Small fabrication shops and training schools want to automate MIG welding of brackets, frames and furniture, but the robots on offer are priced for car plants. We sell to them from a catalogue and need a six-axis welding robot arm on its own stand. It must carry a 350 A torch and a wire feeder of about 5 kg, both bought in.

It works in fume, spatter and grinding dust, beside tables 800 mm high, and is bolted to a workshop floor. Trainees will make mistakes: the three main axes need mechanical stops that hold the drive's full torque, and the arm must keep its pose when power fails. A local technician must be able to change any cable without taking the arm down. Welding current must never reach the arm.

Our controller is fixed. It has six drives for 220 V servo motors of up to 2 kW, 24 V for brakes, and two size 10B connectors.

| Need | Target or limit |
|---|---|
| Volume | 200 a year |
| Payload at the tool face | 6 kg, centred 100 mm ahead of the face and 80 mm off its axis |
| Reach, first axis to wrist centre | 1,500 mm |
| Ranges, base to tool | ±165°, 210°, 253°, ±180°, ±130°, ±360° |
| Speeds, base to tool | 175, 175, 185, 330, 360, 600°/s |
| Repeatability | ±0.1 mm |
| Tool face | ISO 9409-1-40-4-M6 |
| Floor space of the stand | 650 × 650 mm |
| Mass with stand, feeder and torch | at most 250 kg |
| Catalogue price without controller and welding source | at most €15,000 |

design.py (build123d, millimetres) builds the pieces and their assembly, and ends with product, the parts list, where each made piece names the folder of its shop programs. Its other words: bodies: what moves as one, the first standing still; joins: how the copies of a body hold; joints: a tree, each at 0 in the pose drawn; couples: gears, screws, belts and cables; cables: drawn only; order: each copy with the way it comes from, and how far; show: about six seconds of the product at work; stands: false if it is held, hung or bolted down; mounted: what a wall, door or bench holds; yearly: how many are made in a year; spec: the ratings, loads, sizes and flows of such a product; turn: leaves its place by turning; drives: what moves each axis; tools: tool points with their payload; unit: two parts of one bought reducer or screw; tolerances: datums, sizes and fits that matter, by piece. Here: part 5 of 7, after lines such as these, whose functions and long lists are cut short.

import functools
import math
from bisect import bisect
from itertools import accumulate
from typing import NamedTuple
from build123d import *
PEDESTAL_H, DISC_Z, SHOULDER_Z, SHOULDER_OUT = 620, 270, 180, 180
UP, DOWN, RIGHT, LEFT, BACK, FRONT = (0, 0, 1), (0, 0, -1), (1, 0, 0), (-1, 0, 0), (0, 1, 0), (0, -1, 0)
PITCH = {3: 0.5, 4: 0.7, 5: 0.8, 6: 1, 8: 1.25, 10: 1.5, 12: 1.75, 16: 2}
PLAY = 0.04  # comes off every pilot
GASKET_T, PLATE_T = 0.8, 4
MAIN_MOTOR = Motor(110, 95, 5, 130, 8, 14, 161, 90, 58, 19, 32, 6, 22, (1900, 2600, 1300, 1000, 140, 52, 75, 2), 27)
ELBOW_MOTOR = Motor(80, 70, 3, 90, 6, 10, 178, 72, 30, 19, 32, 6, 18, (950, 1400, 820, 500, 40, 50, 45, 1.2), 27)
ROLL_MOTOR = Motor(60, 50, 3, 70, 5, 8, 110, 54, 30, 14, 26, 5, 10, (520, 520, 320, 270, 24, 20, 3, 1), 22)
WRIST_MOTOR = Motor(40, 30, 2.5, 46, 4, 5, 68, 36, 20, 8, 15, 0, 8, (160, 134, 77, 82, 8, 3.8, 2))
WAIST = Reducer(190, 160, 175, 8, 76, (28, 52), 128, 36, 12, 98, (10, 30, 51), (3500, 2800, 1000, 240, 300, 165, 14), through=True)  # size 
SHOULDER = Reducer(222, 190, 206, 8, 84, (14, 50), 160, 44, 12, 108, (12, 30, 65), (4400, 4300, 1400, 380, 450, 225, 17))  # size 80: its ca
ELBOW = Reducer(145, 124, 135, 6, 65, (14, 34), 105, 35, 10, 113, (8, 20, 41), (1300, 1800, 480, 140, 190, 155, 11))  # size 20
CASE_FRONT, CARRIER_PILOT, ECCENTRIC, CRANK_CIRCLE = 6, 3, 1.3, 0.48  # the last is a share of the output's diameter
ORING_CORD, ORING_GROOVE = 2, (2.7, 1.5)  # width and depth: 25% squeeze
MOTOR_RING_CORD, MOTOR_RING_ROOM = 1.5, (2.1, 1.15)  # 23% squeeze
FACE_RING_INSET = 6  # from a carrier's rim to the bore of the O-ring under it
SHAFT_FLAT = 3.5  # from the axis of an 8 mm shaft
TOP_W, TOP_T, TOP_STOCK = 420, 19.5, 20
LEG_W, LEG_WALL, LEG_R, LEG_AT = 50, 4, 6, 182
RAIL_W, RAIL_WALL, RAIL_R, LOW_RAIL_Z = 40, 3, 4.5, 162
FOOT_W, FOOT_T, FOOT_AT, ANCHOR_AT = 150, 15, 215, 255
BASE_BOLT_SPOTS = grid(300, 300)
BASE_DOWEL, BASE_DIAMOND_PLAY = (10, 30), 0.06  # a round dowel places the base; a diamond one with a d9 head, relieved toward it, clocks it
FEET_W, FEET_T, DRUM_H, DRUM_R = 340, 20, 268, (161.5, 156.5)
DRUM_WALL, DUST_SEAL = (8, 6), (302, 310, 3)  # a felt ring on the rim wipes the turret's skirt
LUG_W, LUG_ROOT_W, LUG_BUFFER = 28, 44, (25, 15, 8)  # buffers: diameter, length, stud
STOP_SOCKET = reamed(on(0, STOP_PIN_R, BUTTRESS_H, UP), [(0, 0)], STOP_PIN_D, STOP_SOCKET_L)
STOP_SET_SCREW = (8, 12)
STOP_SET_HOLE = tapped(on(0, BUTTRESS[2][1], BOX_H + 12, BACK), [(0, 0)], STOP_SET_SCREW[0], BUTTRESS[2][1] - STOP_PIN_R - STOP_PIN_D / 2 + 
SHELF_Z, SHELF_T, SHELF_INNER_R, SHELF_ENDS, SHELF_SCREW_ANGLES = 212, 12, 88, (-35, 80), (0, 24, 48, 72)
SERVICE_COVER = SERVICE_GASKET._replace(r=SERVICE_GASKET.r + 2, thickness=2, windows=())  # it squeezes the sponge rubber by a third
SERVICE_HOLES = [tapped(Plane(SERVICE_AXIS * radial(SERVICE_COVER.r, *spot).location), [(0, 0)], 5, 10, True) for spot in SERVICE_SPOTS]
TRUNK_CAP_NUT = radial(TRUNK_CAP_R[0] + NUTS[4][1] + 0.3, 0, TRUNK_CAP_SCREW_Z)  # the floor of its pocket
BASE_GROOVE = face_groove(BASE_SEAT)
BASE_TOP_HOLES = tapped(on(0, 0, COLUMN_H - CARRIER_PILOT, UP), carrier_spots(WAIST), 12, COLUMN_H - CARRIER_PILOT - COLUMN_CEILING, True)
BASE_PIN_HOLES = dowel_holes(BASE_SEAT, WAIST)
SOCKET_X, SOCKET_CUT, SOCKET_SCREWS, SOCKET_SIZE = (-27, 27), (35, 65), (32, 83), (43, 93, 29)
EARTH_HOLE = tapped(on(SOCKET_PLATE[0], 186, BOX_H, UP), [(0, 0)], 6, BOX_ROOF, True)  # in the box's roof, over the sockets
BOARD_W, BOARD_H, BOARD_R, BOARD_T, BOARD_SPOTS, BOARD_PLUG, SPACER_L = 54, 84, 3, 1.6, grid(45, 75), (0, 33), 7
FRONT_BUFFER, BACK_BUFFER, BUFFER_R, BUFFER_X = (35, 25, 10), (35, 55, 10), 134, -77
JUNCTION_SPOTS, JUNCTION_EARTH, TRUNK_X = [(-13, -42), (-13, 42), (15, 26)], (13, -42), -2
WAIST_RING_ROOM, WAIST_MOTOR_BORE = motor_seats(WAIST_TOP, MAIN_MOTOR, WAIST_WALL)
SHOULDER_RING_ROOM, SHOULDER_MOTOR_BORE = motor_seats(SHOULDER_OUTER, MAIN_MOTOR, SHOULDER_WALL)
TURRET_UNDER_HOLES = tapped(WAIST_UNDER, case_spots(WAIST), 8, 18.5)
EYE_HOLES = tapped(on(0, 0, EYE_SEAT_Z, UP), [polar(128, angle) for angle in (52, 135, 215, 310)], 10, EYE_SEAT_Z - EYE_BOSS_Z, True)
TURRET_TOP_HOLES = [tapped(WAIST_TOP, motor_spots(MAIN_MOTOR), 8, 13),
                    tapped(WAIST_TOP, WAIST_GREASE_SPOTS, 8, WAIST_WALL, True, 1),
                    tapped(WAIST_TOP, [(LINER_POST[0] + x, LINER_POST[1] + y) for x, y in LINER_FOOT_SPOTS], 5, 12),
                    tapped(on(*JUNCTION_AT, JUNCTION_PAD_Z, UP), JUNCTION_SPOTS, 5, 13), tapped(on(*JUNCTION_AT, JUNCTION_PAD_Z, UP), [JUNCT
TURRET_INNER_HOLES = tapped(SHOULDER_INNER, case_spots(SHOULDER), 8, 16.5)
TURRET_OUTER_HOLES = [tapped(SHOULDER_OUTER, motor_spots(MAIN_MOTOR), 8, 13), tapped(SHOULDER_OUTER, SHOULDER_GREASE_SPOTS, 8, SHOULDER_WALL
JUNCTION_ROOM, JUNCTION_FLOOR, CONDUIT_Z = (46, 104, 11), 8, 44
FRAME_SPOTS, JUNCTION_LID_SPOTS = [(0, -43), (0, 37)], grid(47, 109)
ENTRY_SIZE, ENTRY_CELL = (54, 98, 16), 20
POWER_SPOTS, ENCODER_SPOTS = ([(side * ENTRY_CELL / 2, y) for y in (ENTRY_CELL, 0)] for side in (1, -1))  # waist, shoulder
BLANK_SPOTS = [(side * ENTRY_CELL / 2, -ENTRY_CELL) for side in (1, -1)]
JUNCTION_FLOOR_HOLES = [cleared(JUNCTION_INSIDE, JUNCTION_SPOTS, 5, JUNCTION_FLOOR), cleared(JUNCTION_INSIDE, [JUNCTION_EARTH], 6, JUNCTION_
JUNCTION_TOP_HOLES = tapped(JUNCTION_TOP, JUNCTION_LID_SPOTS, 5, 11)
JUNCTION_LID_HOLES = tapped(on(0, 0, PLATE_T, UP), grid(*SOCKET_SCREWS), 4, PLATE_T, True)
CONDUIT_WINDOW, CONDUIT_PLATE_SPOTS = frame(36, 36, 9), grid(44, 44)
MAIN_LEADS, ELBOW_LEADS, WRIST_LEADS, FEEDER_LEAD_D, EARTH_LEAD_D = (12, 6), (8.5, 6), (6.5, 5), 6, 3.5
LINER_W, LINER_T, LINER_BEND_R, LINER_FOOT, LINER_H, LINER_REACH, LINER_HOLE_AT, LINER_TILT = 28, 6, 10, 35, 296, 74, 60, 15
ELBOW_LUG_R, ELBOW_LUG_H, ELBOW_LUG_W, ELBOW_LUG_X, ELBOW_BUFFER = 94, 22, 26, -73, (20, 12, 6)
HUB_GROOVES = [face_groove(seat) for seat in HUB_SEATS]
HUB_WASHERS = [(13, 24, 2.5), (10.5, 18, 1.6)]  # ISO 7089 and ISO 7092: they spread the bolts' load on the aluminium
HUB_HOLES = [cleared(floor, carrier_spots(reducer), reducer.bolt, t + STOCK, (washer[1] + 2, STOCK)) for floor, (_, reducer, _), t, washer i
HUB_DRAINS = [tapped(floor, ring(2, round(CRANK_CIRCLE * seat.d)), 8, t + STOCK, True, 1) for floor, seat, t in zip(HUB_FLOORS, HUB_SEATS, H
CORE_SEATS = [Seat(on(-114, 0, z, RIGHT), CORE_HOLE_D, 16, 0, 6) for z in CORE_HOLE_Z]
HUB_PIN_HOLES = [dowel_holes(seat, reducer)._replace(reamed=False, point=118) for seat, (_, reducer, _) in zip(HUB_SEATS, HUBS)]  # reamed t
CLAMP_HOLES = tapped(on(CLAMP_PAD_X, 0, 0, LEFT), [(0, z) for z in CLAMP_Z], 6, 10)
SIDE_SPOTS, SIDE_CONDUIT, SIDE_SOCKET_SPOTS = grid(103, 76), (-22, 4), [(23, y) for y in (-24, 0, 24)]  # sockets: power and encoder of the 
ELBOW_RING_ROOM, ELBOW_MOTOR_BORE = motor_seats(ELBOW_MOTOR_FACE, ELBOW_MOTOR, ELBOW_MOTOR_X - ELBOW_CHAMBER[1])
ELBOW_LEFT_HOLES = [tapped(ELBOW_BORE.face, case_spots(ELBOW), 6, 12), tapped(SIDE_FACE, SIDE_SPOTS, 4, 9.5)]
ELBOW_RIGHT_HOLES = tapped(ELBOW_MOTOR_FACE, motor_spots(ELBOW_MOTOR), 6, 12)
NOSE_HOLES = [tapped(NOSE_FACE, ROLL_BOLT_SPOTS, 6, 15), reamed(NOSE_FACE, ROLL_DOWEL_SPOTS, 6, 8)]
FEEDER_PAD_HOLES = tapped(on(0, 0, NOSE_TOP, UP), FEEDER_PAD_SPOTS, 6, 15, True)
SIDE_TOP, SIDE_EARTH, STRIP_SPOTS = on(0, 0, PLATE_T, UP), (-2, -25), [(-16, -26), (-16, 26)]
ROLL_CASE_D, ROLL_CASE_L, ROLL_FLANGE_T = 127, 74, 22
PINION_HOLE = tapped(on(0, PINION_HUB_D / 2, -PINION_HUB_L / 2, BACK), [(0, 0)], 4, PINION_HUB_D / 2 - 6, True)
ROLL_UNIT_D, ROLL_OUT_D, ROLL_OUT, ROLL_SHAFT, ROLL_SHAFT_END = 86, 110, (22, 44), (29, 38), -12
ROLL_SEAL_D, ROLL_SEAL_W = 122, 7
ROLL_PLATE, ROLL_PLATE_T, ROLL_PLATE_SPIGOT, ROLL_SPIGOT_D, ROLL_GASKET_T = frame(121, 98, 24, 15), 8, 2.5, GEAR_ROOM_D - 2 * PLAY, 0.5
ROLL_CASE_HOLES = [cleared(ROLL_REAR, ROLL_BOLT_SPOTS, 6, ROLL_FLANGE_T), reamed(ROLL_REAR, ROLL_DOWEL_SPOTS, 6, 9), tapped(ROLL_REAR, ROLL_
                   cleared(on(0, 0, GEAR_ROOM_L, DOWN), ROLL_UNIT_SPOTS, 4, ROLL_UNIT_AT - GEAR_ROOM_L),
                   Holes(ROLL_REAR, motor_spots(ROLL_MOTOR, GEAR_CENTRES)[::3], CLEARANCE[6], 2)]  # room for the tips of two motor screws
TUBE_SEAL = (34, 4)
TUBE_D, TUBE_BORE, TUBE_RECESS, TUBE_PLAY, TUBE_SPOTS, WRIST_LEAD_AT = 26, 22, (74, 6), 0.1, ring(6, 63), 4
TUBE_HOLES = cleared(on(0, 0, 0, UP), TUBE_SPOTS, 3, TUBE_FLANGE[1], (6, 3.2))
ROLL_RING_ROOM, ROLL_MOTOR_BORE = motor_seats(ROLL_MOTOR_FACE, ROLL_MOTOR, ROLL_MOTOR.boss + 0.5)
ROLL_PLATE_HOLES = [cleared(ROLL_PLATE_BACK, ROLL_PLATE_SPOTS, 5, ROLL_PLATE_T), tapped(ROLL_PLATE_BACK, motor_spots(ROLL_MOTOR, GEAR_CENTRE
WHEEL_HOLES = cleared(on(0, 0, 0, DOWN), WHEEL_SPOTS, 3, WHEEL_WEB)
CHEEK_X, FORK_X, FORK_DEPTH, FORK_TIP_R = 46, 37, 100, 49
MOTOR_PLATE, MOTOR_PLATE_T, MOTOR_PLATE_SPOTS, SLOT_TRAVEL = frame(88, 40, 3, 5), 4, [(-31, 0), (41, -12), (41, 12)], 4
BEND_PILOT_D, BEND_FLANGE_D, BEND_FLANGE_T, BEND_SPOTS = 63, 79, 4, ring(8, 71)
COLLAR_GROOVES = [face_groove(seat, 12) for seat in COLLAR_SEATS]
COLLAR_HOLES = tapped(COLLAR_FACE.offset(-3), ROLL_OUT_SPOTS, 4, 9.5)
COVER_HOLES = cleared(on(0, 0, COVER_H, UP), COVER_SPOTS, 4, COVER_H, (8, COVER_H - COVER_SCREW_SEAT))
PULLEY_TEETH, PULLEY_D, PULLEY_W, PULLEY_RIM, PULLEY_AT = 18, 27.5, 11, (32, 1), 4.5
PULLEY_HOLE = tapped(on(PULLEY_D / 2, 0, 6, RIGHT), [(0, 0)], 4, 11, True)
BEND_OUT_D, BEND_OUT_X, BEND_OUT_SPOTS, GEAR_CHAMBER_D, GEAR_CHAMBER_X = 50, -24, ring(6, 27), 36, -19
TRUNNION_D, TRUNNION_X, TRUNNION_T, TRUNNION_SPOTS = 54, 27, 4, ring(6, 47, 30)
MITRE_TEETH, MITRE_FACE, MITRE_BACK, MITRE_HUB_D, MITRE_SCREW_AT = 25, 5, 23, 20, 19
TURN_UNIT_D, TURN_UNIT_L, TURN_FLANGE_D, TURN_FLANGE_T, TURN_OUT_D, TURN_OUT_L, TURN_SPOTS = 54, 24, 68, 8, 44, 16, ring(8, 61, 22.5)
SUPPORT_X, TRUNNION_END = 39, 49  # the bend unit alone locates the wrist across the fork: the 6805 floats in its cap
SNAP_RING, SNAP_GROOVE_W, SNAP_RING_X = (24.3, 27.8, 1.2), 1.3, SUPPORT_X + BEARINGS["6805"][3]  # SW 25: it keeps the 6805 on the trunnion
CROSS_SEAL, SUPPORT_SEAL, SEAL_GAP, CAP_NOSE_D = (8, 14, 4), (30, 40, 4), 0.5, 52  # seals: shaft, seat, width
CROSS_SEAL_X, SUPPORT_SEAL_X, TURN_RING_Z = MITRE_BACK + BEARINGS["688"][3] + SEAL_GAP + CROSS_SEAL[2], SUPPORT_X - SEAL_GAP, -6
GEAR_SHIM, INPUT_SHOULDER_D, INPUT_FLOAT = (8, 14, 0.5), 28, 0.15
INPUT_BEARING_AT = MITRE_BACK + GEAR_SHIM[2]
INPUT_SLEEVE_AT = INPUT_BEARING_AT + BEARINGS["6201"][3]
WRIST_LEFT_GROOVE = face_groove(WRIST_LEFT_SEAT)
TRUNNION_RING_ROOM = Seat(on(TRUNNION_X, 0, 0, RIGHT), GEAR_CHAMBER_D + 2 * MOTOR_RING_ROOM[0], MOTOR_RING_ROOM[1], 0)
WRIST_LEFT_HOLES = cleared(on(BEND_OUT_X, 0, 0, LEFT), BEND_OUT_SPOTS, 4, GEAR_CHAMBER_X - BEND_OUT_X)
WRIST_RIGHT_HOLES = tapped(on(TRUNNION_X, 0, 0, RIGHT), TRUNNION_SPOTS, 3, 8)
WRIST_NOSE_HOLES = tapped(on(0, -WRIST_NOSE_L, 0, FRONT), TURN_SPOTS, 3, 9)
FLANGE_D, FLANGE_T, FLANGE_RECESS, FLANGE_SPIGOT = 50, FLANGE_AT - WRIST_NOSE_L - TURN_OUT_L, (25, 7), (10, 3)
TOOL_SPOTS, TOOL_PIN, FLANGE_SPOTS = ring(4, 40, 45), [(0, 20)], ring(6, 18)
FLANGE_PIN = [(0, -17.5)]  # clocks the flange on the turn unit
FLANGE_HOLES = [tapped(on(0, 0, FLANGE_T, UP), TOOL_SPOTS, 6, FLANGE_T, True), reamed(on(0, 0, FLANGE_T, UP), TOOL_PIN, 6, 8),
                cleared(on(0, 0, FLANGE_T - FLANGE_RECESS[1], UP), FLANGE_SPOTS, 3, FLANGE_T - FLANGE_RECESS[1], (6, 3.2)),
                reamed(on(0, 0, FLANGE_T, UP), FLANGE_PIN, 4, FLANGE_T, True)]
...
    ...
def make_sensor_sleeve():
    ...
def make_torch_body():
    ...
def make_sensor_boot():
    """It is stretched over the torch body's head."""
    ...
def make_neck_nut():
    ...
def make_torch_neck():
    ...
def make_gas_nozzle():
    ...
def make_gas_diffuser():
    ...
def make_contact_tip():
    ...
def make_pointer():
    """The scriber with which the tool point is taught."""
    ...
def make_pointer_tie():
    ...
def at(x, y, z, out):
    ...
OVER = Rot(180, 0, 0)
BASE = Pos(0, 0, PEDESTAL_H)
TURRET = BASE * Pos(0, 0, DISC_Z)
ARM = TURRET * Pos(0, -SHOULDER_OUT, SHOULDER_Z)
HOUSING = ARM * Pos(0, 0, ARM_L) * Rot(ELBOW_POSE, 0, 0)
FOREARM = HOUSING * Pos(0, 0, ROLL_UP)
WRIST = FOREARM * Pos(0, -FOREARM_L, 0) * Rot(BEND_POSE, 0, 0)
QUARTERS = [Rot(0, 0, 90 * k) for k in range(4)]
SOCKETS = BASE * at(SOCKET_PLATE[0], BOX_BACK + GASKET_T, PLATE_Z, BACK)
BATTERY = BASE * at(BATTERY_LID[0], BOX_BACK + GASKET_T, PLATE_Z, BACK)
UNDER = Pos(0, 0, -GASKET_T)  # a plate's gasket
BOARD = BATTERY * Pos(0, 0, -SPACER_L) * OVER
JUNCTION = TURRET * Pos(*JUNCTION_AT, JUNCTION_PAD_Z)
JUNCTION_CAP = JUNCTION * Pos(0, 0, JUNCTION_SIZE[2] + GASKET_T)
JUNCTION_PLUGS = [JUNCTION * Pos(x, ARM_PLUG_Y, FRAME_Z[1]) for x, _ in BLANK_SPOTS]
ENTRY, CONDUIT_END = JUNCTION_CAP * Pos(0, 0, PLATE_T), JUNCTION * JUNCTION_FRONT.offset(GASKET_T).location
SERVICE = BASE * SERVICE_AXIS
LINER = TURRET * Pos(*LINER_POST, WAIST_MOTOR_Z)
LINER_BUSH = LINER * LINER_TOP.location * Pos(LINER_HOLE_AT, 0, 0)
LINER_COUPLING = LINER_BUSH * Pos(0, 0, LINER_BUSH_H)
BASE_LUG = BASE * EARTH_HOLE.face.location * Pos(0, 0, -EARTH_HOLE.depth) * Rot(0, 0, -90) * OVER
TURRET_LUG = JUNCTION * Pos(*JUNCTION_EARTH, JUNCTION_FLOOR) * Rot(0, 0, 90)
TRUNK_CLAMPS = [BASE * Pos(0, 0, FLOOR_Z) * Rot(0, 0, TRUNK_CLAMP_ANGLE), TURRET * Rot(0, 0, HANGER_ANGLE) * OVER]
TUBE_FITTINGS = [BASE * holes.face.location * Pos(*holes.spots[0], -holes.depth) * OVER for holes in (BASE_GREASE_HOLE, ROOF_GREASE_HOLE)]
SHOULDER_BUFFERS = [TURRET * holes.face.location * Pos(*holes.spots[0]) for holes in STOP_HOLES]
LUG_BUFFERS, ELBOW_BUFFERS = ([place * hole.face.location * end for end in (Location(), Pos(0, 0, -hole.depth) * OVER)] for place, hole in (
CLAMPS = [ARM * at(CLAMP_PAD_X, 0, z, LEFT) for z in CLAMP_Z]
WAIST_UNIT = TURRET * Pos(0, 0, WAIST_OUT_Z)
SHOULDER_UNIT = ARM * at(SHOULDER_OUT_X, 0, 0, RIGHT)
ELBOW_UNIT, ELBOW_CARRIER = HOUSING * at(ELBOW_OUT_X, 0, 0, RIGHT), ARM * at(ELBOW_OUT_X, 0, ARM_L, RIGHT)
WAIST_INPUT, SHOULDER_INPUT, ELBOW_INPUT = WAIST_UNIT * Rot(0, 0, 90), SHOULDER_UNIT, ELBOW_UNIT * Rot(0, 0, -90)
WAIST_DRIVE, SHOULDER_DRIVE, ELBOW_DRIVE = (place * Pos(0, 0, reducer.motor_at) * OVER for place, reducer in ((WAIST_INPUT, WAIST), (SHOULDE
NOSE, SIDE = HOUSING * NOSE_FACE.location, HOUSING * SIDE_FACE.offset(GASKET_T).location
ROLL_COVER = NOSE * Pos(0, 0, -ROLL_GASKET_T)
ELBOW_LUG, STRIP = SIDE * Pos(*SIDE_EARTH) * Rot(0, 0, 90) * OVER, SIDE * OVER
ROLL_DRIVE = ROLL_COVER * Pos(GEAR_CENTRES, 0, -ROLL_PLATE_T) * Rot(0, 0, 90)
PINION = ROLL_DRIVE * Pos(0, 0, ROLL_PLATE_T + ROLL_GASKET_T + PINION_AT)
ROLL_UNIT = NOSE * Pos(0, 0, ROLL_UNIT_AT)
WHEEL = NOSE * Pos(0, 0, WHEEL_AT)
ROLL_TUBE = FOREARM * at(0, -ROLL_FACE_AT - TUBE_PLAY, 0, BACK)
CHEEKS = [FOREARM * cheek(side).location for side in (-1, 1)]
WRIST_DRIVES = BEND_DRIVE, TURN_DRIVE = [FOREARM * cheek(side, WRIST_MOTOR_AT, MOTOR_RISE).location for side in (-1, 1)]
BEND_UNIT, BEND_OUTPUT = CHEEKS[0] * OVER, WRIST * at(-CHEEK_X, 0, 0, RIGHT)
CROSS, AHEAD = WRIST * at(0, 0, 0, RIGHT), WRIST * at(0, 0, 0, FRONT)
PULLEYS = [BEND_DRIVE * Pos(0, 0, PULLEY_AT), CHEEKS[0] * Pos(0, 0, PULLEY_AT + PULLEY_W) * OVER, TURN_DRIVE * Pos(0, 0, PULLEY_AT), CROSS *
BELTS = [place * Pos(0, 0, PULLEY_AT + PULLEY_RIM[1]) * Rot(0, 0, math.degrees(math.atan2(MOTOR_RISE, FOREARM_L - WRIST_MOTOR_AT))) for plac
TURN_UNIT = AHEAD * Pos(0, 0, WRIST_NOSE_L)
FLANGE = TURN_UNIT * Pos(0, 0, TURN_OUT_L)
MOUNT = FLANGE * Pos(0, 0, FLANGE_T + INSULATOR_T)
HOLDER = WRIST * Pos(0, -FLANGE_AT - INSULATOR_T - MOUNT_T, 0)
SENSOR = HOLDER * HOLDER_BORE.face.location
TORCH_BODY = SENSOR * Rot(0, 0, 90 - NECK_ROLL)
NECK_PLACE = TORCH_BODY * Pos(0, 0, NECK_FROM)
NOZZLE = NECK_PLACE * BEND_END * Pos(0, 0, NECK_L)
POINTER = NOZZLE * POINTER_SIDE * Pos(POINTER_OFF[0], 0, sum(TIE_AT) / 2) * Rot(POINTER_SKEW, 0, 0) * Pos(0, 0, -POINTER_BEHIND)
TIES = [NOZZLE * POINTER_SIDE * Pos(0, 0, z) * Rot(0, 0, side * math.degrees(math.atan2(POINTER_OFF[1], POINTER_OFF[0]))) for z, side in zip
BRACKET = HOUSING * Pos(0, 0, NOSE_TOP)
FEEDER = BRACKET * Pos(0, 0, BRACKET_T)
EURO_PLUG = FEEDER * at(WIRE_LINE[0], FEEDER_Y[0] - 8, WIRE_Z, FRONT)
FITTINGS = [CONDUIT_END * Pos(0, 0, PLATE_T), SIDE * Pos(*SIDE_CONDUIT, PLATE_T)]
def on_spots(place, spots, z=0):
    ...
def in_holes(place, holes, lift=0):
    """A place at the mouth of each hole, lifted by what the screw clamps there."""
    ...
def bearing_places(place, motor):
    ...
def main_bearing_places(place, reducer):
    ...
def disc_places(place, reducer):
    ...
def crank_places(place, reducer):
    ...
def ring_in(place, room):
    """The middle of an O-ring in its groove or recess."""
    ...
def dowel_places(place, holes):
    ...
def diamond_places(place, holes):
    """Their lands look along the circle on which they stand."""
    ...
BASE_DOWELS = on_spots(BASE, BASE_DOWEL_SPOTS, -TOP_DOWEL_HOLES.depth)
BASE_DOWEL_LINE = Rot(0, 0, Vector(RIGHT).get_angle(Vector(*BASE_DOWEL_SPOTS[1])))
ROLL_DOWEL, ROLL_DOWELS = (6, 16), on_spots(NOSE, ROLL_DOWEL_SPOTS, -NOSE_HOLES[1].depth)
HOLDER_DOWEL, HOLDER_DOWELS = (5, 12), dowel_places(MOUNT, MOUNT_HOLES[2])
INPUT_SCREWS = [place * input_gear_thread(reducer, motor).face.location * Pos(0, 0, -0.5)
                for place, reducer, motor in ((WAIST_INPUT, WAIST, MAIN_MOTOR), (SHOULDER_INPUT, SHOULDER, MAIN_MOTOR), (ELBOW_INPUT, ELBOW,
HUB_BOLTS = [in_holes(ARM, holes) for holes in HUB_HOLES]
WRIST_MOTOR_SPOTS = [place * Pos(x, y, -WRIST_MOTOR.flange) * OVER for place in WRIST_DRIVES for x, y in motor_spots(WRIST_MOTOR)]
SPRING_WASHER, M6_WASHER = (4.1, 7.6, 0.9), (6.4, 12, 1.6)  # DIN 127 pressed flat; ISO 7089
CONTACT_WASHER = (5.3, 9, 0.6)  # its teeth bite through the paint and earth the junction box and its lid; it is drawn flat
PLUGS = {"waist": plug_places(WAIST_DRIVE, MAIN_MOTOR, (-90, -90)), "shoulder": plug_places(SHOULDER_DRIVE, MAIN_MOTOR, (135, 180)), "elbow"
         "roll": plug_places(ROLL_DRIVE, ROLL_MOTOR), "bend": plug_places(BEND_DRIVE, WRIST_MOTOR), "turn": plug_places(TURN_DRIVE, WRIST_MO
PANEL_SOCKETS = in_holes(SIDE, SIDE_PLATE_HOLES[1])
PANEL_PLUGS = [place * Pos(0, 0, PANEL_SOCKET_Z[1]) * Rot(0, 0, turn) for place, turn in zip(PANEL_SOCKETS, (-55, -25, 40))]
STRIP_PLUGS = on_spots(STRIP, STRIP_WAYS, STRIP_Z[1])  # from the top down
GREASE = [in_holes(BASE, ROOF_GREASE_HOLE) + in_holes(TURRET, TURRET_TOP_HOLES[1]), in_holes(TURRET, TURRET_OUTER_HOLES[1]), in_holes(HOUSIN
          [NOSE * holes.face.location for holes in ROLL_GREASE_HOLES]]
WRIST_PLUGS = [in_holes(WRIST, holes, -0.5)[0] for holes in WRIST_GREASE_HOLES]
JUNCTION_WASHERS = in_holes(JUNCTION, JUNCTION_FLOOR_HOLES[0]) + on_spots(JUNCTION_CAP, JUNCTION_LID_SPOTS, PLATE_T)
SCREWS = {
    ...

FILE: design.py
    "Service cover screw": (5, 10, [spot for holes in SERVICE_HOLES for spot in in_holes(BASE, holes, SERVICE_COVER.thickness)]),
    "Waist case screw": (8, 40, in_holes(TURRET, TURRET_UNDER_HOLES, WAIST.flange[1] - WAIST.flange[0])),
    "Waist carrier bolt": (12, 80, in_holes(BASE, BASE_TOP_HOLES, WAIST.length - 14)),
    "Main motor screw": (8, 25, in_holes(TURRET, TURRET_TOP_HOLES[0], MAIN_MOTOR.flange) + in_holes(TURRET, TURRET_OUTER_HOLES[0], MAIN_MOTOR.flange)),
    "Junction screw": (5, 20, in_holes(JUNCTION, JUNCTION_FLOOR_HOLES[0], CONTACT_WASHER[2])),
    "Junction lid screw": (5, 14, in_holes(JUNCTION, JUNCTION_TOP_HOLES, GASKET_T + PLATE_T + CONTACT_WASHER[2])),
    "Socket frame screw": (4, 20, on_spots(JUNCTION, FRAME_SPOTS, FRAME_Z[0])),
    "Entry frame screw": (4, 20, in_holes(JUNCTION_CAP, JUNCTION_LID_HOLES, ENTRY_SIZE[2])),
    "Conduit plate screw": (4, 12, on_spots(CONDUIT_END, CONDUIT_PLATE_SPOTS, PLATE_T)),
    "Liner bracket screw": (5, 16, in_holes(TURRET, TURRET_TOP_HOLES[2], LINER_T)),
    "Shoulder case screw": (8, 50, in_holes(TURRET, TURRET_INNER_HOLES, SHOULDER.flange[1] - SHOULDER.flange[0])),
    "Shoulder carrier bolt": (12, 40, in_holes(ARM, HUB_HOLES[0], HUB_WASHERS[0][2])),
    "Clamp screw": (6, 20, in_holes(ARM, CLAMP_HOLES, CLAMP_FOOT_T)),
    "Clamp cap screw": (4, 16, [spot for place in CLAMPS for spot in in_holes(place, CLAMP_CAP_THREADS, CLAMP_CAP_T)]),
    "Elbow carrier bolt": (10, 30, in_holes(ARM, HUB_HOLES[1], HUB_WASHERS[1][2])),
    "Elbow case screw": (6, 30, in_holes(HOUSING, ELBOW_LEFT_HOLES[0], ELBOW.flange[1] - ELBOW.flange[0])),
    "Elbow motor screw": (6, 20, in_holes(HOUSING, ELBOW_RIGHT_HOLES, ELBOW_MOTOR.flange)),
    "Side plate screw": (4, 12, on_spots(SIDE, SIDE_SPOTS, PLATE_T)),
    "Strip screw": (3, 20, on_spots(STRIP, STRIP_SPOTS, STRIP_POST_H)),
    "Bracket screw": (6, 16, in_holes(HOUSING, FEEDER_PAD_HOLES, BRACKET_T)),
    "Feeder screw": (6, 16, in_holes(BRACKET, BRACKET_HOLES, RAIL_T + M6_WASHER[2])),
    "Feeder drive screw": (5, 12, in_holes(FEEDER, FEEDER_DRIVE_THREADS, FEEDER_WALL)),
    "Feeder lid screw": (4, 10, in_holes(FEEDER, FEEDER_LID_THREADS, FEEDER_WALL)),
    "Roll case screw": (6, 35, in_holes(HOUSING, NOSE_HOLES[0], ROLL_FLANGE_T)),
    "Roll unit screw": (4, 16, in_holes(NOSE, ROLL_CASE_HOLES[3])),
    "Roll wheel screw": (3, 20, in_holes(WHEEL, WHEEL_HOLES)),
    "Roll plate screw": (5, 16, in_holes(ROLL_COVER, ROLL_PLATE_HOLES[0]) + in_holes(ROLL_COVER, ROLL_PLATE_HOLES[1], ROLL_MOTOR.flange)),
    "Collar screw": (4, 30, in_holes(FOREARM, COLLAR_HOLES, ROLL_OUT[1] - ROLL_OUT[0])),
    "Tube screw": (3, 10, in_holes(ROLL_TUBE, TUBE_HOLES)),
    "Wrist motor screw": (4, 10, [place * Pos(0, 0, SPRING_WASHER[2]) for place in WRIST_MOTOR_SPOTS]),
    "Tension screw": (4, 12, [spot for place in WRIST_DRIVES for spot in on_spots(place, MOTOR_PLATE_SPOTS, MOTOR_PLATE_T)]),
    "Cheek screw": (3, 12, [spot for place in CHEEKS for spot in on_spots(place, BEND_SPOTS, BEND_FLANGE_T)]),
    "Cover screw": (4, 20, [spot for place in CHEEKS for spot in in_holes(place * Pos(0, 0, GASKET_T), COVER_HOLES)]),
    "Bend output screw": (4, 12, in_holes(BEND_OUTPUT, BEND_OUT_THREADS, WRIST_LEFT_HOLES.depth)),
    "Trunnion screw": (3, 10, in_holes(WRIST, WRIST_RIGHT_HOLES, TRUNNION_T)),
    "Turn unit screw": (3, 16, in_holes(WRIST, WRIST_NOSE_HOLES, TURN_FLANGE_T)),
    "Flange screw": (3, 10, in_holes(FLANGE, FLANGE_HOLES[2])),
    "Tool screw": (6, 20, in_holes(MOUNT, MOUNT_HOLES[0], BUSH_FLANGE[1] + M6_WASHER[2])),
    "Holder screw": (6, 20, in_holes(MOUNT, MOUNT_HOLES[1], HOLDER_FOOT_T)),
    "Holder clamp screw": (5, 25, in_holes(HOLDER, HOLDER_TOP_HOLES[0])),
}


def copies(places, piece):
    return [place * piece for place in places]


def screws(name):
    size, length, places = SCREWS[name]
    return copies(places, make_cap_screw(size, length))


if __name__ == "__main__":
    main_drives = [WAIST_DRIVE, SHOULDER_DRIVE]
    rail_heights = (LOW_RAIL_Z, PEDESTAL_H - TOP_T - RAIL_W / 2)
    assembly = Compound(children=[
        *copies([turn * Pos(FOOT_AT, FOOT_AT, 0) for turn in QUARTERS], make_pedestal_foot()),  # Pedestal foot
        *copies([turn * Pos(LEG_AT, LEG_AT, FOOT_T) for turn in QUARTERS], make_pedestal_leg()),  # Pedestal leg
        *copies([turn * Pos(0, LEG_AT, z) for z in rail_heights for turn in QUARTERS], make_pedestal_rail()),  # Pedestal rail
        Pos(0, 0, PEDESTAL_H - TOP_T) * make_pedestal_top(),  # Pedestal top-1
        BASE_DOWELS[0] * make_dowel(*BASE_DOWEL),  # Base dowel-1
        BASE_DOWELS[1] * BASE_DOWEL_LINE * make_diamond_dowel(*BASE_DOWEL, BASE_DIAMOND_PLAY),  # Base diamond dowel-1
        BASE * make_base(),  # Base-1
        *copies(on_spots(BASE, BASE_BOLT_SPOTS, FEET_T), make_ring(17, 30, 3)),  # Base washer
        SOCKETS * make_connector_plate(),  # Connector plate-1
        SOCKETS * UNDER * make_connector_gasket(),  # Connector gasket-1
        *copies([SOCKETS * Pos(x, 0, PLATE_T) for x in SOCKET_X], make_bulkhead_socket()),  # Bulkhead socket
        *copies([BASE_LUG, TURRET_LUG, ELBOW_LUG], make_ring_lug()),  # Earth lug
        *copies(in_holes(BASE, EARTH_HOLE), make_ring(*M6_WASHER)),  # Earth washer
        *copies([*in_holes(BASE, EARTH_HOLE, M6_WASHER[2]), ELBOW_LUG * Pos(0, 0, LUG_T)], make_nut(6)),  # Earth nut
        BATTERY * make_battery_lid(),  # Battery lid-1
        BATTERY * UNDER * make_battery_gasket(),  # Battery gasket-1
        *copies(on_spots(BATTERY, BOARD_SPOTS, -SPACER_L), make_ring(3.2, 6, SPACER_L)),  # Board spacer
        BOARD * make_battery_board(),  # Battery board-1
        *copies(TRUNK_CLAMPS, make_trunk_clamp()),  # Trunk clamp
        *copies(TRUNK_CLAMPS, make_trunk_clamp_cap()),  # Trunk clamp cap
        *copies([place * TRUNK_CAP_NUT.location * OVER for place in TRUNK_CLAMPS], make_nut(4)),  # Trunk cap nut
        BASE * make_trough_liner(),  # Trough liner-1

        BASE * Pos(0, 0, SHELF_Z) * make_trunk_shelf(),  # Trunk shelf-1
        SERVICE * make_service_gasket(),  # Service gasket-1
        SERVICE * make_service_cover(),  # Service cover-1
        *copies(dowel_places(BASE, STOP_SOCKET), make_stop_pin()),  # Stop pin
        *copies(in_holes(BASE, STOP_SET_HOLE, STOP_SET_SCREW[1] + 1 - STOP_SET_HOLE.depth - PLAY), make_set_screw(*STOP_SET_SCREW)),  # Stop pin set screw
        *copies(TUBE_FITTINGS, make_tube_fitting()),  # Grease tube fitting
        BASE * Pos(0, 0, DRUM_H) * make_ring(*DUST_SEAL),  # Dust seal-1
        *copies(diamond_places(BASE, BASE_PIN_HOLES), make_diamond_dowel(*WAIST.dowel[:2])),  # Waist dowel

        TURRET * make_turret(),  # Turret-1
        *copies(LUG_BUFFERS, make_buffer(*LUG_BUFFER)),  # Waist buffer
        SHOULDER_BUFFERS[0] * make_buffer(*FRONT_BUFFER),  # Front buffer-1
        SHOULDER_BUFFERS[1] * make_buffer(*BACK_BUFFER),  # Back buffer-1
        ring_in(BASE, BASE_GROOVE) * make_oring(BASE_GROOVE.inside),  # Waist carrier O-ring-1
        WAIST_UNIT * make_reducer_case(WAIST),  # Waist reducer case-1
        WAIST_UNIT * make_reducer_carrier(WAIST),  # Waist reducer carrier-1
        *copies(disc_places(WAIST_UNIT, WAIST), make_cycloid_disc(WAIST)),  # Waist cycloid disc
        *copies(crank_places(WAIST_UNIT, WAIST), make_crankshaft(WAIST)),  # Waist crankshaft
        *copies(main_bearing_places(WAIST_UNIT, WAIST), make_main_bearing(WAIST)),  # Waist main bearing
        WAIST_UNIT * Pos(0, 0, CASE_FRONT) * make_lip_seal(WAIST.output, WAIST.output + 12, 6),  # Waist lip seal-1
        WAIST_INPUT * make_input_gear(WAIST, MAIN_MOTOR),  # Waist input gear-1
        WAIST_UNIT * Pos(0, 0, WAIST.flange[1] + 6) * make_oring(oring_bore(WAIST.pilot)),  # Waist O-ring-1
        SHOULDER_UNIT * make_reducer_case(SHOULDER),  # Shoulder reducer case-1
        SHOULDER_UNIT * make_reducer_carrier(SHOULDER),  # Shoulder reducer carrier-1
        *copies(disc_places(SHOULDER_UNIT, SHOULDER), make_cycloid_disc(SHOULDER)),  # Shoulder cycloid disc
        *copies(crank_places(SHOULDER_UNIT, SHOULDER), make_crankshaft(SHOULDER)),  # Shoulder crankshaft
        *copies(main_bearing_places(SHOULDER_UNIT, SHOULDER), make_main_bearing(SHOULDER)),  # Shoulder main bearing
        SHOULDER_UNIT * Pos(0, 0, CASE_FRONT) * make_lip_seal(SHOULDER.output, SHOULDER.output + 12, 6),  # Shoulder lip seal-1
        SHOULDER_INPUT * make_input_gear(SHOULDER, MAIN_MOTOR),  # Shoulder input gear-1
        SHOULDER_UNIT * Pos(0, 0, SHOULDER.flange[1] + 6) * make_oring(oring_bore(SHOULDER.pilot)),  # Shoulder O-ring-1
        *copies(main_drives, make_motor_case(MAIN_MOTOR)),  # Main motor case
        *copies(main_drives, make_motor_stator(MAIN_MOTOR)),  # Main motor stator
        *copies(main_drives, make_motor_rotor(MAIN_MOTOR)),  # Main motor rotor
        *copies(main_drives, make_motor_brake(MAIN_MOTOR)),  # Main motor brake
        *copies(main_drives, make_motor_encoder(MAIN_MOTOR)),  # Main motor encoder
        *copies(main_drives, make_motor_seal(MAIN_MOTOR)),  # Main motor lip seal
        *copies(bearing_places(WAIST_DRIVE, MAIN_MOTOR) + bearing_places(SHOULDER_DRIVE, MAIN_MOTOR), make_motor_bearing(MAIN_MOTOR)),  # Main motor bearing
        *copies(PLUGS["waist"] + PLUGS["shoulder"], make_motor_plug(MAIN_MOTOR)),  # Main motor plug
        *copies([ring_in(TURRET, room) for room in (WAIST_RING_ROOM, SHOULDER_RING_ROOM)], make_oring(MAIN_MOTOR.pilot, MOTOR_RING_CORD)),  # Main motor O-ring
        *copies(INPUT_SCREWS, make_set_screw(5, 5)),  # Input gear set screw
        *copies([pair[0] for pair in GREASE], make_grease_nipple()),  # Grease nipple
        *copies([pair[1] for pair in GREASE], make_grease_plug()),  # Grease plug
        *copies(in_holes(TURRET, EYE_HOLES), make_set_screw(10, 10)),  # Eye hole plug
        JUNCTION * Pos(TRUNK_X, 0, JUNCTION_FLOOR) * make_trunk_grommet(),  # Trunk grommet-1
        JUNCTION * make_junction_box(),  # Junction box-1
        *copies(JUNCTION_WASHERS, make_ring(*CONTACT_WASHER)),  # Serrated washer
        JUNCTION * make_junction_sockets(),  # Junction socket frame-1
        *copies([JUNCTION * Pos(x, INSERT_Y, FRAME_Z[0]) for x, _ in BLANK_SPOTS], make_trunk_insert()),  # Trunk socket insert
        JUNCTION_PLUGS[0] * make_junction_plug(*ARM_PLUG),  # Junction power plug-1
        JUNCTION_PLUGS[1] * make_junction_plug(*ARM_PLUG),  # Junction signal plug-1
        *copies(on_spots(JUNCTION, POWER_SPOTS + ENCODER_SPOTS, FRAME_Z[1]), make_junction_plug(*MOTOR_PLUG)),  # Junction lead plug
        JUNCTION_CAP * UNDER * make_junction_gasket(),  # Junction gasket-1
        JUNCTION_CAP * make_junction_lid(),  # Junction lid-1
        *copies([ENTRY * turn for turn in QUARTERS[::2]], make_entry_frame_half()),  # Entry frame half
        *copies(on_spots(ENTRY, POWER_SPOTS), make_entry_insert(MAIN_LEADS[0])),  # Power grommet
        *copies(on_spots(ENTRY, ENCODER_SPOTS), make_entry_insert(MAIN_LEADS[1])),  # Signal grommet
        *copies(on_spots(ENTRY, BLANK_SPOTS), make_entry_insert()),  # Blank grommet
        CONDUIT_END * UNDER * make_conduit_gasket(),  # Conduit gasket-1
        CONDUIT_END * make_conduit_plate(),  # Conduit plate-1
        *copies(FITTINGS, make_conduit_fitting()),  # Conduit gland
        LINER * make_liner_bracket(),  # Liner bracket-1
        LINER_BUSH * make_liner_bush(),  # Liner bush-1
        LINER_COUPLING * make_liner_coupling(),  # Liner coupling-1

        ARM * make_lower_arm(),  # Lower arm-1
        ring_in(ARM, HUB_GROOVES[0]) * make_oring(HUB_GROOVES[0].inside),  # Shoulder carrier O-ring-1
        ring_in(ARM, HUB_GROOVES[1]) * make_oring(HUB_GROOVES[1].inside),  # Elbow carrier O-ring-1
        *copies(HUB_BOLTS[0], make_ring(*HUB_WASHERS[0])),  # Shoulder washer
        *copies(HUB_BOLTS[1], make_ring(*HUB_WASHERS[1])),  # Elbow washer
        *copies([ARM * seat.face.location * Pos(0, 0, 1) for seat in CORE_SEATS], make_core_plug()),  # Core plug
        *copies([place for holes in HUB_DRAINS for place in in_holes(ARM, holes)] + WRIST_PLUGS + in_holes(TURN_UNIT, TURN_ANVIL_WAY, -0.5), make_drain_plug()),  # Drain plug
        *copies(CLAMPS, make_conduit_clamp(Keep.BOTTOM)),  # Conduit clamp
        *copies(CLAMPS, make_conduit_clamp(Keep.TOP)),  # Conduit clamp cap
        *copies(diamond_places(ARM, HUB_PIN_HOLES[0]), make_diamond_dowel(*SHOULDER.dowel[:2])),  # Shoulder dowel
        *copies(diamond_places(ARM, HUB_PIN_HOLES[1]), make_diamond_dowel(*ELBOW.dowel[:2])),  # Elbow dowel
        *copies(ELBOW_BUFFERS, make_buffer(*ELBOW_BUFFER)),  # Elbow buffer

        HOUSING * make_elbow_housing(),  # Elbow housing-1
        ELBOW_UNIT * make_reducer_case(ELBOW),  # Elbow reducer case-1
        ELBOW_CARRIER * make_reducer_carrier(ELBOW),  # Elbow reducer carrier-1
        *copies(disc_places(ELBOW_CARRIER, ELBOW), make_cycloid_disc(ELBOW)),  # Elbow cycloid disc
        *copies(crank_places(ELBOW_CARRIER, ELBOW), make_crankshaft(ELBOW)),  # Elbow crankshaft
        *copies(main_bearing_places(ELBOW_UNIT, ELBOW), make_main_bearing(ELBOW)),  # Elbow main bearing
        ELBOW_UNIT * Pos(0, 0, CASE_FRONT) * make_lip_seal(ELBOW.output, ELBOW.output + 12, 6),  # Elbow lip seal-1
        ELBOW_INPUT * make_input_gear(ELBOW, ELBOW_MOTOR),  # Elbow input gear-1
        ELBOW_UNIT * Pos(0, 0, ELBOW.flange[1] + 6) * make_oring(oring_bore(ELBOW.pilot)),  # Elbow O-ring-1
        ELBOW_DRIVE * make_motor_case(ELBOW_MOTOR),  # Elbow motor case-1
        ELBOW_DRIVE * make_motor_stator(ELBOW_MOTOR),  # Elbow motor stator-1
        ELBOW_DRIVE * make_motor_rotor(ELBOW_MOTOR),  # Elbow motor rotor-1
        ELBOW_DRIVE * make_motor_brake(ELBOW_MOTOR),  # Elbow motor brake-1
        ELBOW_DRIVE * make_motor_encoder(ELBOW_MOTOR),  # Elbow motor encoder-1
        ELBOW_DRIVE * make_motor_seal(ELBOW_MOTOR),  # Elbow motor lip seal-1
        *copies(bearing_places(ELBOW_DRIVE, ELBOW_MOTOR), make_motor_bearing(ELBOW_MOTOR)),  # Elbow motor bearing
        *copies(PLUGS["elbow"], make_motor_plug(ELBOW_MOTOR)),  # Elbow motor plug
        ring_in(HOUSING, ELBOW_RING_ROOM) * make_oring(ELBOW_MOTOR.pilot, MOTOR_RING_CORD),  # Elbow motor O-ring-1
        SIDE * make_side_plate(),  # Side plate-1
        SIDE * UNDER * make_side_gasket(),  # Side gasket-1
        *copies(PANEL_SOCKETS, make_panel_socket()),  # Panel socket
        *copies(PANEL_PLUGS, make_motor_plug(ELBOW_MOTOR)),  # Panel plug
        STRIP * make_socket_strip(),  # Socket strip-1
        *copies(STRIP_PLUGS, make_junction_plug(*STRIP_PLUG)),  # Strip plug

        ROLL_DOWELS[0] * make_dowel(*ROLL_DOWEL),  # Roll dowel-1
        ROLL_DOWELS[1] * Rot(0, 0, 90) * make_diamond_dowel(*ROLL_DOWEL),  # Roll diamond dowel-1
        NOSE * make_roll_case(),  # Roll case-1
        ROLL_COVER * make_roll_gasket(),  # Roll gasket-1
        ROLL_COVER * make_roll_motor_plate(),  # Roll motor plate-1
        ring_in(ROLL_COVER, ROLL_RING_ROOM) * make_oring(ROLL_MOTOR.pilot, MOTOR_RING_CORD),  # Roll motor O-ring-1
        ROLL_COVER * Pos(0, 0, ROLL_PLATE_SPIGOT - TUBE_SEAL[1]) * make_pressed_seal(TUBE_D, *TUBE_SEAL),  # Tube lip seal-1
        ROLL_DRIVE * make_motor_case(ROLL_MOTOR),  # Roll motor case-1
        ROLL_DRIVE * make_motor_stator(ROLL_MOTOR),  # Roll motor stator-1
        ROLL_DRIVE * make_motor_rotor(ROLL_MOTOR),  # Roll motor rotor-1
        ROLL_DRIVE * make_motor_brake(ROLL_MOTOR),  # Roll motor brake-1
        ROLL_DRIVE * make_motor_encoder(ROLL_MOTOR),  # Roll motor encoder-1
        ROLL_DRIVE * make_motor_seal(ROLL_MOTOR),  # Roll motor lip seal-1
        *copies(bearing_places(ROLL_DRIVE, ROLL_MOTOR), make_motor_bearing(ROLL_MOTOR)),  # Roll motor bearing
        *copies(PLUGS["roll"], make_motor_plug(ROLL_MOTOR)),  # Roll motor plug
        PINION * make_roll_pinion(),  # Roll pinion-1
        *copies(in_holes(PINION, PINION_HOLE), make_set_screw(4, 6)),  # Pinion set screw
        WHEEL * make_roll_wheel(),  # Roll wheel-1
        ROLL_UNIT * make_roll_circular_spline(),  # Roll circular spline-1
        ROLL_UNIT * make_crossed_rollers("roll"),  # Roll crossed roller bearing-1
        ROLL_UNIT * make_roll_flexspline(),  # Roll flexspline-1
        ROLL_UNIT * make_roll_wave_generator(),  # Roll wave generator-1
        NOSE * Pos(0, 0, ROLL_CASE_L) * OVER * make_pressed_seal(ROLL_OUT_D, ROLL_SEAL_D, ROLL_SEAL_W),  # Roll lip seal-1
        ROLL_TUBE * make_roll_tube(),  # Roll tube-1
        ROLL_TUBE * make_lead_grommet(),  # Lead grommet-1

        FOREARM * make_forearm(),  # Forearm-1
        ring_in(FOREARM, COLLAR_GROOVES[0]) * make_oring(COLLAR_GROOVES[0].inside),  # Collar O-ring-1
        ring_in(FOREARM, COLLAR_GROOVES[1]) * make_oring(COLLAR_GROOVES[1].inside),  # Tube O-ring-1
        *copies(WRIST_DRIVES, make_wrist_motor_plate()),  # Wrist motor plate
        *copies(WRIST_DRIVES, make_motor_case(WRIST_MOTOR)),  # Wrist motor case
        *copies(WRIST_DRIVES, make_motor_stator(WRIST_MOTOR)),  # Wrist motor stator
        *copies(WRIST_DRIVES, make_motor_rotor(WRIST_MOTOR)),  # Wrist motor rotor
        *copies(WRIST_DRIVES, make_motor_brake(WRIST_MOTOR)),  # Wrist motor brake
        *copies(WRIST_DRIVES, make_motor_encoder(WRIST_MOTOR)),  # Wrist motor encoder
        *copies(bearing_places(BEND_DRIVE, WRIST_MOTOR) + bearing_places(TURN_DRIVE, WRIST_MOTOR), make_motor_bearing(WRIST_MOTOR)),  # Wrist motor bearing
        *copies(PLUGS["bend"] + PLUGS["turn"], make_motor_plug(WRIST_MOTOR)),  # Wrist motor plug
        *copies(WRIST_MOTOR_SPOTS, make_ring(*SPRING_WASHER)),  # Spring washer
        *copies(PULLEYS, make_pulley()),  # Pulley
        *copies([place * PULLEY_HOLE.face.location * Pos(0, 0, SHAFT_FLAT + 6 - PULLEY_D / 2) for place in PULLEYS], make_set_screw(4, 6)),  # Pulley set screw
        *copies(BELTS, make_belt()),  # Toothed belt
        *copies(CHEEKS, make_cover_gasket()),  # Cover gasket
        *copies([place * Pos(0, 0, GASKET_T) for place in CHEEKS], make_belt_cover()),  # Belt cover
        BEND_UNIT * make_bend_circular_spline(),  # Bend circular spline-1
        BEND_UNIT * make_crossed_rollers("bend"),  # Bend crossed roller bearing-1
        BEND_OUTPUT * make_bend_flexspline(),  # Bend flexspline-1
        BEND_UNIT * make_bend_wave_generator(),  # Bend wave generator-1
        *copies([BEND_UNIT * Pos(0, 0, -BEND_FLANGE_T), BEND_OUTPUT * Pos(0, 0, BEND_HUB_Z)], make_unit_bearing("bend")),  # Bend input bearing
        CHEEKS[1] * Pos(0, 0, -CHEEK_X) * make_bearing_cap(),  # Bearing cap-1
        CROSS * Pos(0, 0, SUPPORT_X) * make_outer_ring("6805"),  # Support bearing outer ring-1
        CROSS * Pos(0, 0, SUPPORT_X) * make_inner_ring("6805"),  # Support bearing inner ring-1
        CHEEKS[1] * Pos(0, 0, SUPPORT_SEAL_X - CHEEK_X) * OVER * make_pressed_seal(*SUPPORT_SEAL),  # Support lip seal-1
        CROSS * Pos(0, 0, SNAP_RING_X) * make_snap_ring(),  # Snap ring-1

        WRIST * make_wrist_body(),  # Wrist body-1
        CROSS * make_trunnion(),  # Trunnion-1
        ring_in(WRIST, TRUNNION_RING_ROOM) * make_oring(GEAR_CHAMBER_D, MOTOR_RING_CORD),  # Trunnion O-ring-1
        ring_in(WRIST, WRIST_LEFT_GROOVE) * make_oring(WRIST_LEFT_GROOVE.inside),  # Bend O-ring-1
        TURN_UNIT * Pos(0, 0, TURN_RING_Z) * make_oring(oring_bore(TURN_UNIT_D)),  # Turn O-ring-1
        CROSS * Pos(0, 0, CROSS_SEAL_X) * OVER * make_pressed_seal(*CROSS_SEAL),  # Cross lip seal-1
        *copies([CROSS * Pos(0, 0, z) for z in (MITRE_BACK, TRUNNION_END - 5)], make_outer_ring("688")),  # Cross bearing outer ring
        *copies([CROSS * Pos(0, 0, z) for z in (MITRE_BACK, TRUNNION_END - 5)], make_inner_ring("688")),  # Cross bearing inner ring
        CROSS * make_cross_shaft(),  # Cross shaft-1
        *copies([CROSS, AHEAD], make_mitre_gear()),  # Mitre gear
        *copies([place * at(SHAFT_FLAT + 6, 0, MITRE_SCREW_AT, RIGHT) for place in (CROSS, AHEAD)], make_set_screw(3, 6)),  # Gear set screw
        AHEAD * Pos(0, 0, MITRE_BACK) * make_ring(*GEAR_SHIM),  # Gear shim-1
        AHEAD * Pos(0, 0, INPUT_BEARING_AT) * make_outer_ring("6201"),  # Input bearing outer ring-1
        AHEAD * Pos(0, 0, INPUT_BEARING_AT) * make_inner_ring("6201"),  # Input bearing inner ring-1
        AHEAD * Pos(0, 0, INPUT_SLEEVE_AT) * make_bearing_sleeve(),  # Bearing sleeve-1
        TURN_UNIT * make_turn_circular_spline(),  # Turn circular spline-1
        TURN_UNIT * make_crossed_rollers("turn"),  # Turn crossed roller bearing-1
        TURN_UNIT * make_turn_flexspline(),  # Turn flexspline-1
        TURN_UNIT * make_turn_wave_generator(),  # Turn wave generator-1
        TURN_UNIT * Pos(0, 0, -TURN_UNIT_L) * make_unit_bearing("turn"),  # Turn input bearing-1
        FLANGE * make_tool_flange(),  # Tool flange-1
        FLANGE * Pos(*FLANGE_PIN[0], -5) * make_dowel(4, 12),  # Flange dowel-1

        FLANGE * Pos(*TOOL_PIN[0], FLANGE_T - 8) * make_dowel(5.98, 20),  # Tool dowel-1
        FLANGE * Pos(0, 0, FLANGE_T) * make_insulating_disc(),  # Insulating disc-1
        MOUNT * make_torch_mount(),  # Torch mount-1
        *copies(in_holes(MOUNT, MOUNT_HOLES[0]), make_insulating_bush()),  # Insulating bush
        *copies(in_holes(MOUNT, MOUNT_HOLES[0], BUSH_FLANGE[1]), make_ring(*M6_WASHER)),  # Tool washer
        HOLDER_DOWELS[0] * make_dowel(*HOLDER_DOWEL),  # Holder dowel-1
        HOLDER_DOWELS[1] * make_diamond_dowel(*HOLDER_DOWEL),  # Holder diamond dowel-1
        HOLDER * make_torch_holder(),  # Torch holder-1
        SENSOR * make_collision_sensor(),  # Collision sensor-1
        SENSOR * make_sensor_boot(),  # Collision sensor boot-1
        SENSOR * make_sensor_sleeve(),  # Collision sensor sleeve-1
        TORCH_BODY * make_torch_body(),  # Torch body-1
        NECK_PLACE * make_neck_nut(),  # Torch nut-1
        NECK_PLACE * make_torch_neck(),  # Torch neck-1
        NOZZLE * make_gas_diffuser(),  # Gas diffuser-1
        NOZZLE * make_contact_tip(),  # Contact tip-1
        NOZZLE * make_gas_nozzle(),  # Gas nozzle-1
        POINTER * make_pointer(),  # Pointer-1
        *copies(TIES, make_pointer_tie()),  # Pointer tie
        BRACKET * make_feeder_bracket(),  # Feeder bracket-1
        FEEDER * make_feeder_housing(),  # Feeder housing-1
        *copies(in_holes(BRACKET, BRACKET_HOLES, RAIL_T), make_ring(*M6_WASHER)),  # Feeder washer
        FEEDER * make_feeder_lid(),  # Feeder lid-1
        FEEDER * make_feeder_drive(),  # Feeder drive-1
        *copies([FEEDER * at(WIRE_LINE[0] - 7, y, z, RIGHT) for y, z in FEED_ROLL_SPOTS], make_feed_roll()),  # Feed roll
        *copies(SCREWS["Feeder drive screw"][2], make_feeder_screw_cap()),  # Feeder screw cap
        EURO_PLUG * make_euro_plug(),  # Torch cable plug-1

        *screws("Base bolt"),  # Base bolt
        *screws("Socket screw"),  # Socket screw
        *screws("Earth screw"),  # Earth screw

        *screws("Turret earth screw"),  # Turret earth screw
        *screws("Elbow earth screw"),  # Elbow earth screw
        *screws("Board screw"),  # Board screw
        *screws("Box screw"),  # Box screw
        *screws("Trunk clamp screw"),  # Trunk clamp screw
        *screws("Trunk cap screw"),  # Trunk cap screw
        *screws("Shelf screw"),  # Shelf screw
        *screws("Service cover screw"),  # Service cover screw
        *screws("Waist case screw"),  # Waist case screw
        *screws("Waist carrier bolt"),  # Waist carrier bolt
        *screws("Main motor screw"),  # Main motor screw
        *screws("Junction screw"),  # Junction screw
        *screws("Junction lid screw"),  # Junction lid screw
        *screws("Socket frame screw"),  # Socket frame screw
        *screws("Entry frame screw"),  # Entry frame screw
        *screws("Conduit plate screw"),  # Conduit plate screw
        *screws("Liner bracket screw"),  # Liner bracket screw
        *screws("Shoulder case screw"),  # Shoulder case screw
        *screws("Shoulder carrier bolt"),  # Shoulder carrier bolt
        *screws("Clamp screw"),  # Clamp screw
        *screws("Clamp cap screw"),  # Clamp cap screw
        *screws("Elbow carrier bolt"),  # Elbow carrier bolt
        *screws("Elbow case screw"),  # Elbow case screw
        *screws("Elbow motor screw"),  # Elbow motor screw
        *screws("Side plate screw"),  # Side plate screw
        *screws("Strip screw"),  # Strip screw
        *screws("Bracket screw"),  # Bracket screw
        *screws("Feeder screw"),  # Feeder screw
        *screws("Feeder drive screw"),  # Feeder drive screw
        *screws("Feeder lid screw"),  # Feeder lid screw
        *screws("Roll case screw"),  # Roll case screw
        *screws("Roll unit screw"),  # Roll unit screw
        *screws("Roll wheel screw"),  # Roll wheel screw
        *screws("Roll plate screw"),  # Roll plate screw
        *screws("Collar screw"),  # Collar screw
        *screws("Tube screw"),  # Tube screw
        *screws("Wrist motor screw"),  # Wrist motor screw
        *screws("Tension screw"),  # Tension screw
        *screws("Cheek screw"),  # Cheek screw
        *screws("Cover screw"),  # Cover screw
        *screws("Bend output screw"),  # Bend output screw
        *screws("Trunnion screw"),  # Trunnion screw
        *screws("Turn unit screw"),  # Turn unit screw
        *screws("Flange screw"),  # Flange screw
        *screws("Tool screw"),  # Tool screw
        *screws("Holder screw"),  # Holder screw
        *screws("Holder clamp screw"),  # Holder clamp screw
    ])


# ---------------------------------------------------------------- the product
def n(name, *numbers):
    """Copies of a piece by number: the first if none is given."""
    return [f"{name}-{k}" for k in numbers or (1,)]


def span(name, first, last):
    return n(name, *range(first, last + 1))


def all_screws(*names):
    return [copy for name in names for copy in span(name, 1, len(SCREWS[name][2]))]


def ones(*names):
    return [f"{name}-1" for name in names]


def pairs(*names):
    return [copy for name in names for copy in n(name, 1, 2)]


def point(place, *local):
    return [round(v, 3) for v in (place * Pos(*local or (0, 0, 0))).position]


def way(place, local=UP):
    return [round(v, 6) for v in (place * Pos(*local)).position - place.position]


def threads(*patterns):
    return [{"male": False, "d": holes.d, "pitch": holes.pitch, "from": point(holes.face.location, x, y, 0), "to": point(holes.face.location, x, y, -holes.depth)} for holes in patterns for x, y in holes.spots]


def dowel_features(*patterns):
    return [{"at": point(holes.face.location, x, y, -holes.depth / 2), "d": holes.d, "size": "H7", "position": 0.08} for holes in patterns for x, y in holes.spots]


def thread(male, d, pitch, z0, z1):
    return [{"male": male, "d": d, "pitch": pitch, "from": [0, 0, z0], "to": [0, 0, z1]}]


def made(name, material, finish, **more):
    return {name: {"folder": name.lower().replace(" ", "_"), "material": material, "finish": finish, **more}}


def bought(what, finish, material, grams, **more):
    return {"bought": what, "finish": finish, "material": material, "grams": grams, **more}


def motor_pieces(name, what, motor):
    looks = {"case": ("black paint", "aluminium"), "stator": ("copper", "steel"), "rotor": ("steel", "steel"), "brake": ("blackened steel", "steel"),
             "encoder": ("green plastic", "plastic"), "bearing": ("steel", "steel"), "plug": ("nickel", "brass"), "lip seal": ("black rubber", "rubber NBR")}
    return {f"{name} motor {part}": bought(what + ", shaft oil seal fitted" * bool(motor.seal_d), *look, grams) for (part, look), grams in zip(looks.items(), motor.grams)}


def reducer_pieces(name, what, reducer, motor, case_finish):
    looks = {"reducer case": case_finish, "reducer carrier": "steel", "cycloid disc": "blackened steel", "crankshaft": "steel", "main bearing": "steel", "input gear": "blackened steel"}
    found = {f"{name} {part}": bought(what, finish, "steel", grams) for (part, finish), grams in zip(looks.items(), reducer.grams)}
    found[f"{name} lip seal"] = bought(what, "black rubber", "rubber NBR", reducer.grams[-1])
    found[f"{name} O-ring"] = {"bought": f"ORING {oring_bore(reducer.pilot):g}x{ORING_CORD}"}
    found[f"{name} carrier O-ring"] = {"bought": f"ORING {reducer.output - 2 * FACE_RING_INSET:g}x{ORING_CORD}"}
    found[f"{name} input gear"]["threads"] = threads(input_gear_thread(reducer, motor))
    if not reducer.through:
        found[f"{name} reducer carrier"]["threads"] = threads(carrier_threads(reducer))
    return found


def wave_pieces(name, what, grams, **tapped_parts):
    parts = ("circular spline", "flexspline", "crossed roller bearing", "wave generator", "input bearing")
    return {f"{name} {part}": bought(what, "steel", "steel", mass, **{"threads": threads(*patterns) for key, patterns in tapped_parts.items() if key in part}) for part, mass in zip(parts, grams)}


def buffer_piece(name, sizes, finish, grams):
    d, length, stud = sizes
    return {name: bought(f"stop buffer {d} x {length}, polyurethane on a steel plate with an M{stud} stud", finish, "polyurethane", grams, threads=thread(True, stud, PITCH[stud], 0, -stud))}


def motor_fixed(name, k=1):
    parts = ["case", "stator", "brake", "encoder"] + ["lip seal"] * (name != "Wrist")
    return [copy for part in parts for copy in n(f"{name} motor {part}", k)] + n(f"{name} motor bearing", 2 * k - 1, 2 * k) + n(f"{name} motor plug", 2 * k - 1, 2 * k)


def motor_whole(name, k=1):
    return motor_fixed(name, k) + n(f"{name} motor rotor", k)


def case_side(name):
    return ones(f"{name} reducer case", f"{name} lip seal") + n(f"{name} main bearing", 1, 2)


def carrier_side(name):
    return ones(f"{name} reducer carrier") + n(f"{name} cycloid disc", 1, 2) + n(f"{name} crankshaft", 1, 2)


def reducer_whole(name):
    return case_side(name) + carrier_side(name)


def wave_whole(name, bearings=0):
    return ones(*(f"{name} {part}" for part in ("circular spline", "crossed roller bearing", "flexspline", "wave generator"))) + [f"{name} input bearing-{k + 1}" for k in range(bearings)]


def rings(name, k=1):
    return n(f"{name} outer ring", k) + n(f"{name} inner ring", k)


def hinge(name, parent, child, place, limits=None, **more):
    return {"name": name, "type": "hinge", "on": parent, "moves": child, "at": point(place), "axis": way(place), **({"range": limits} if limits else {}), **more}
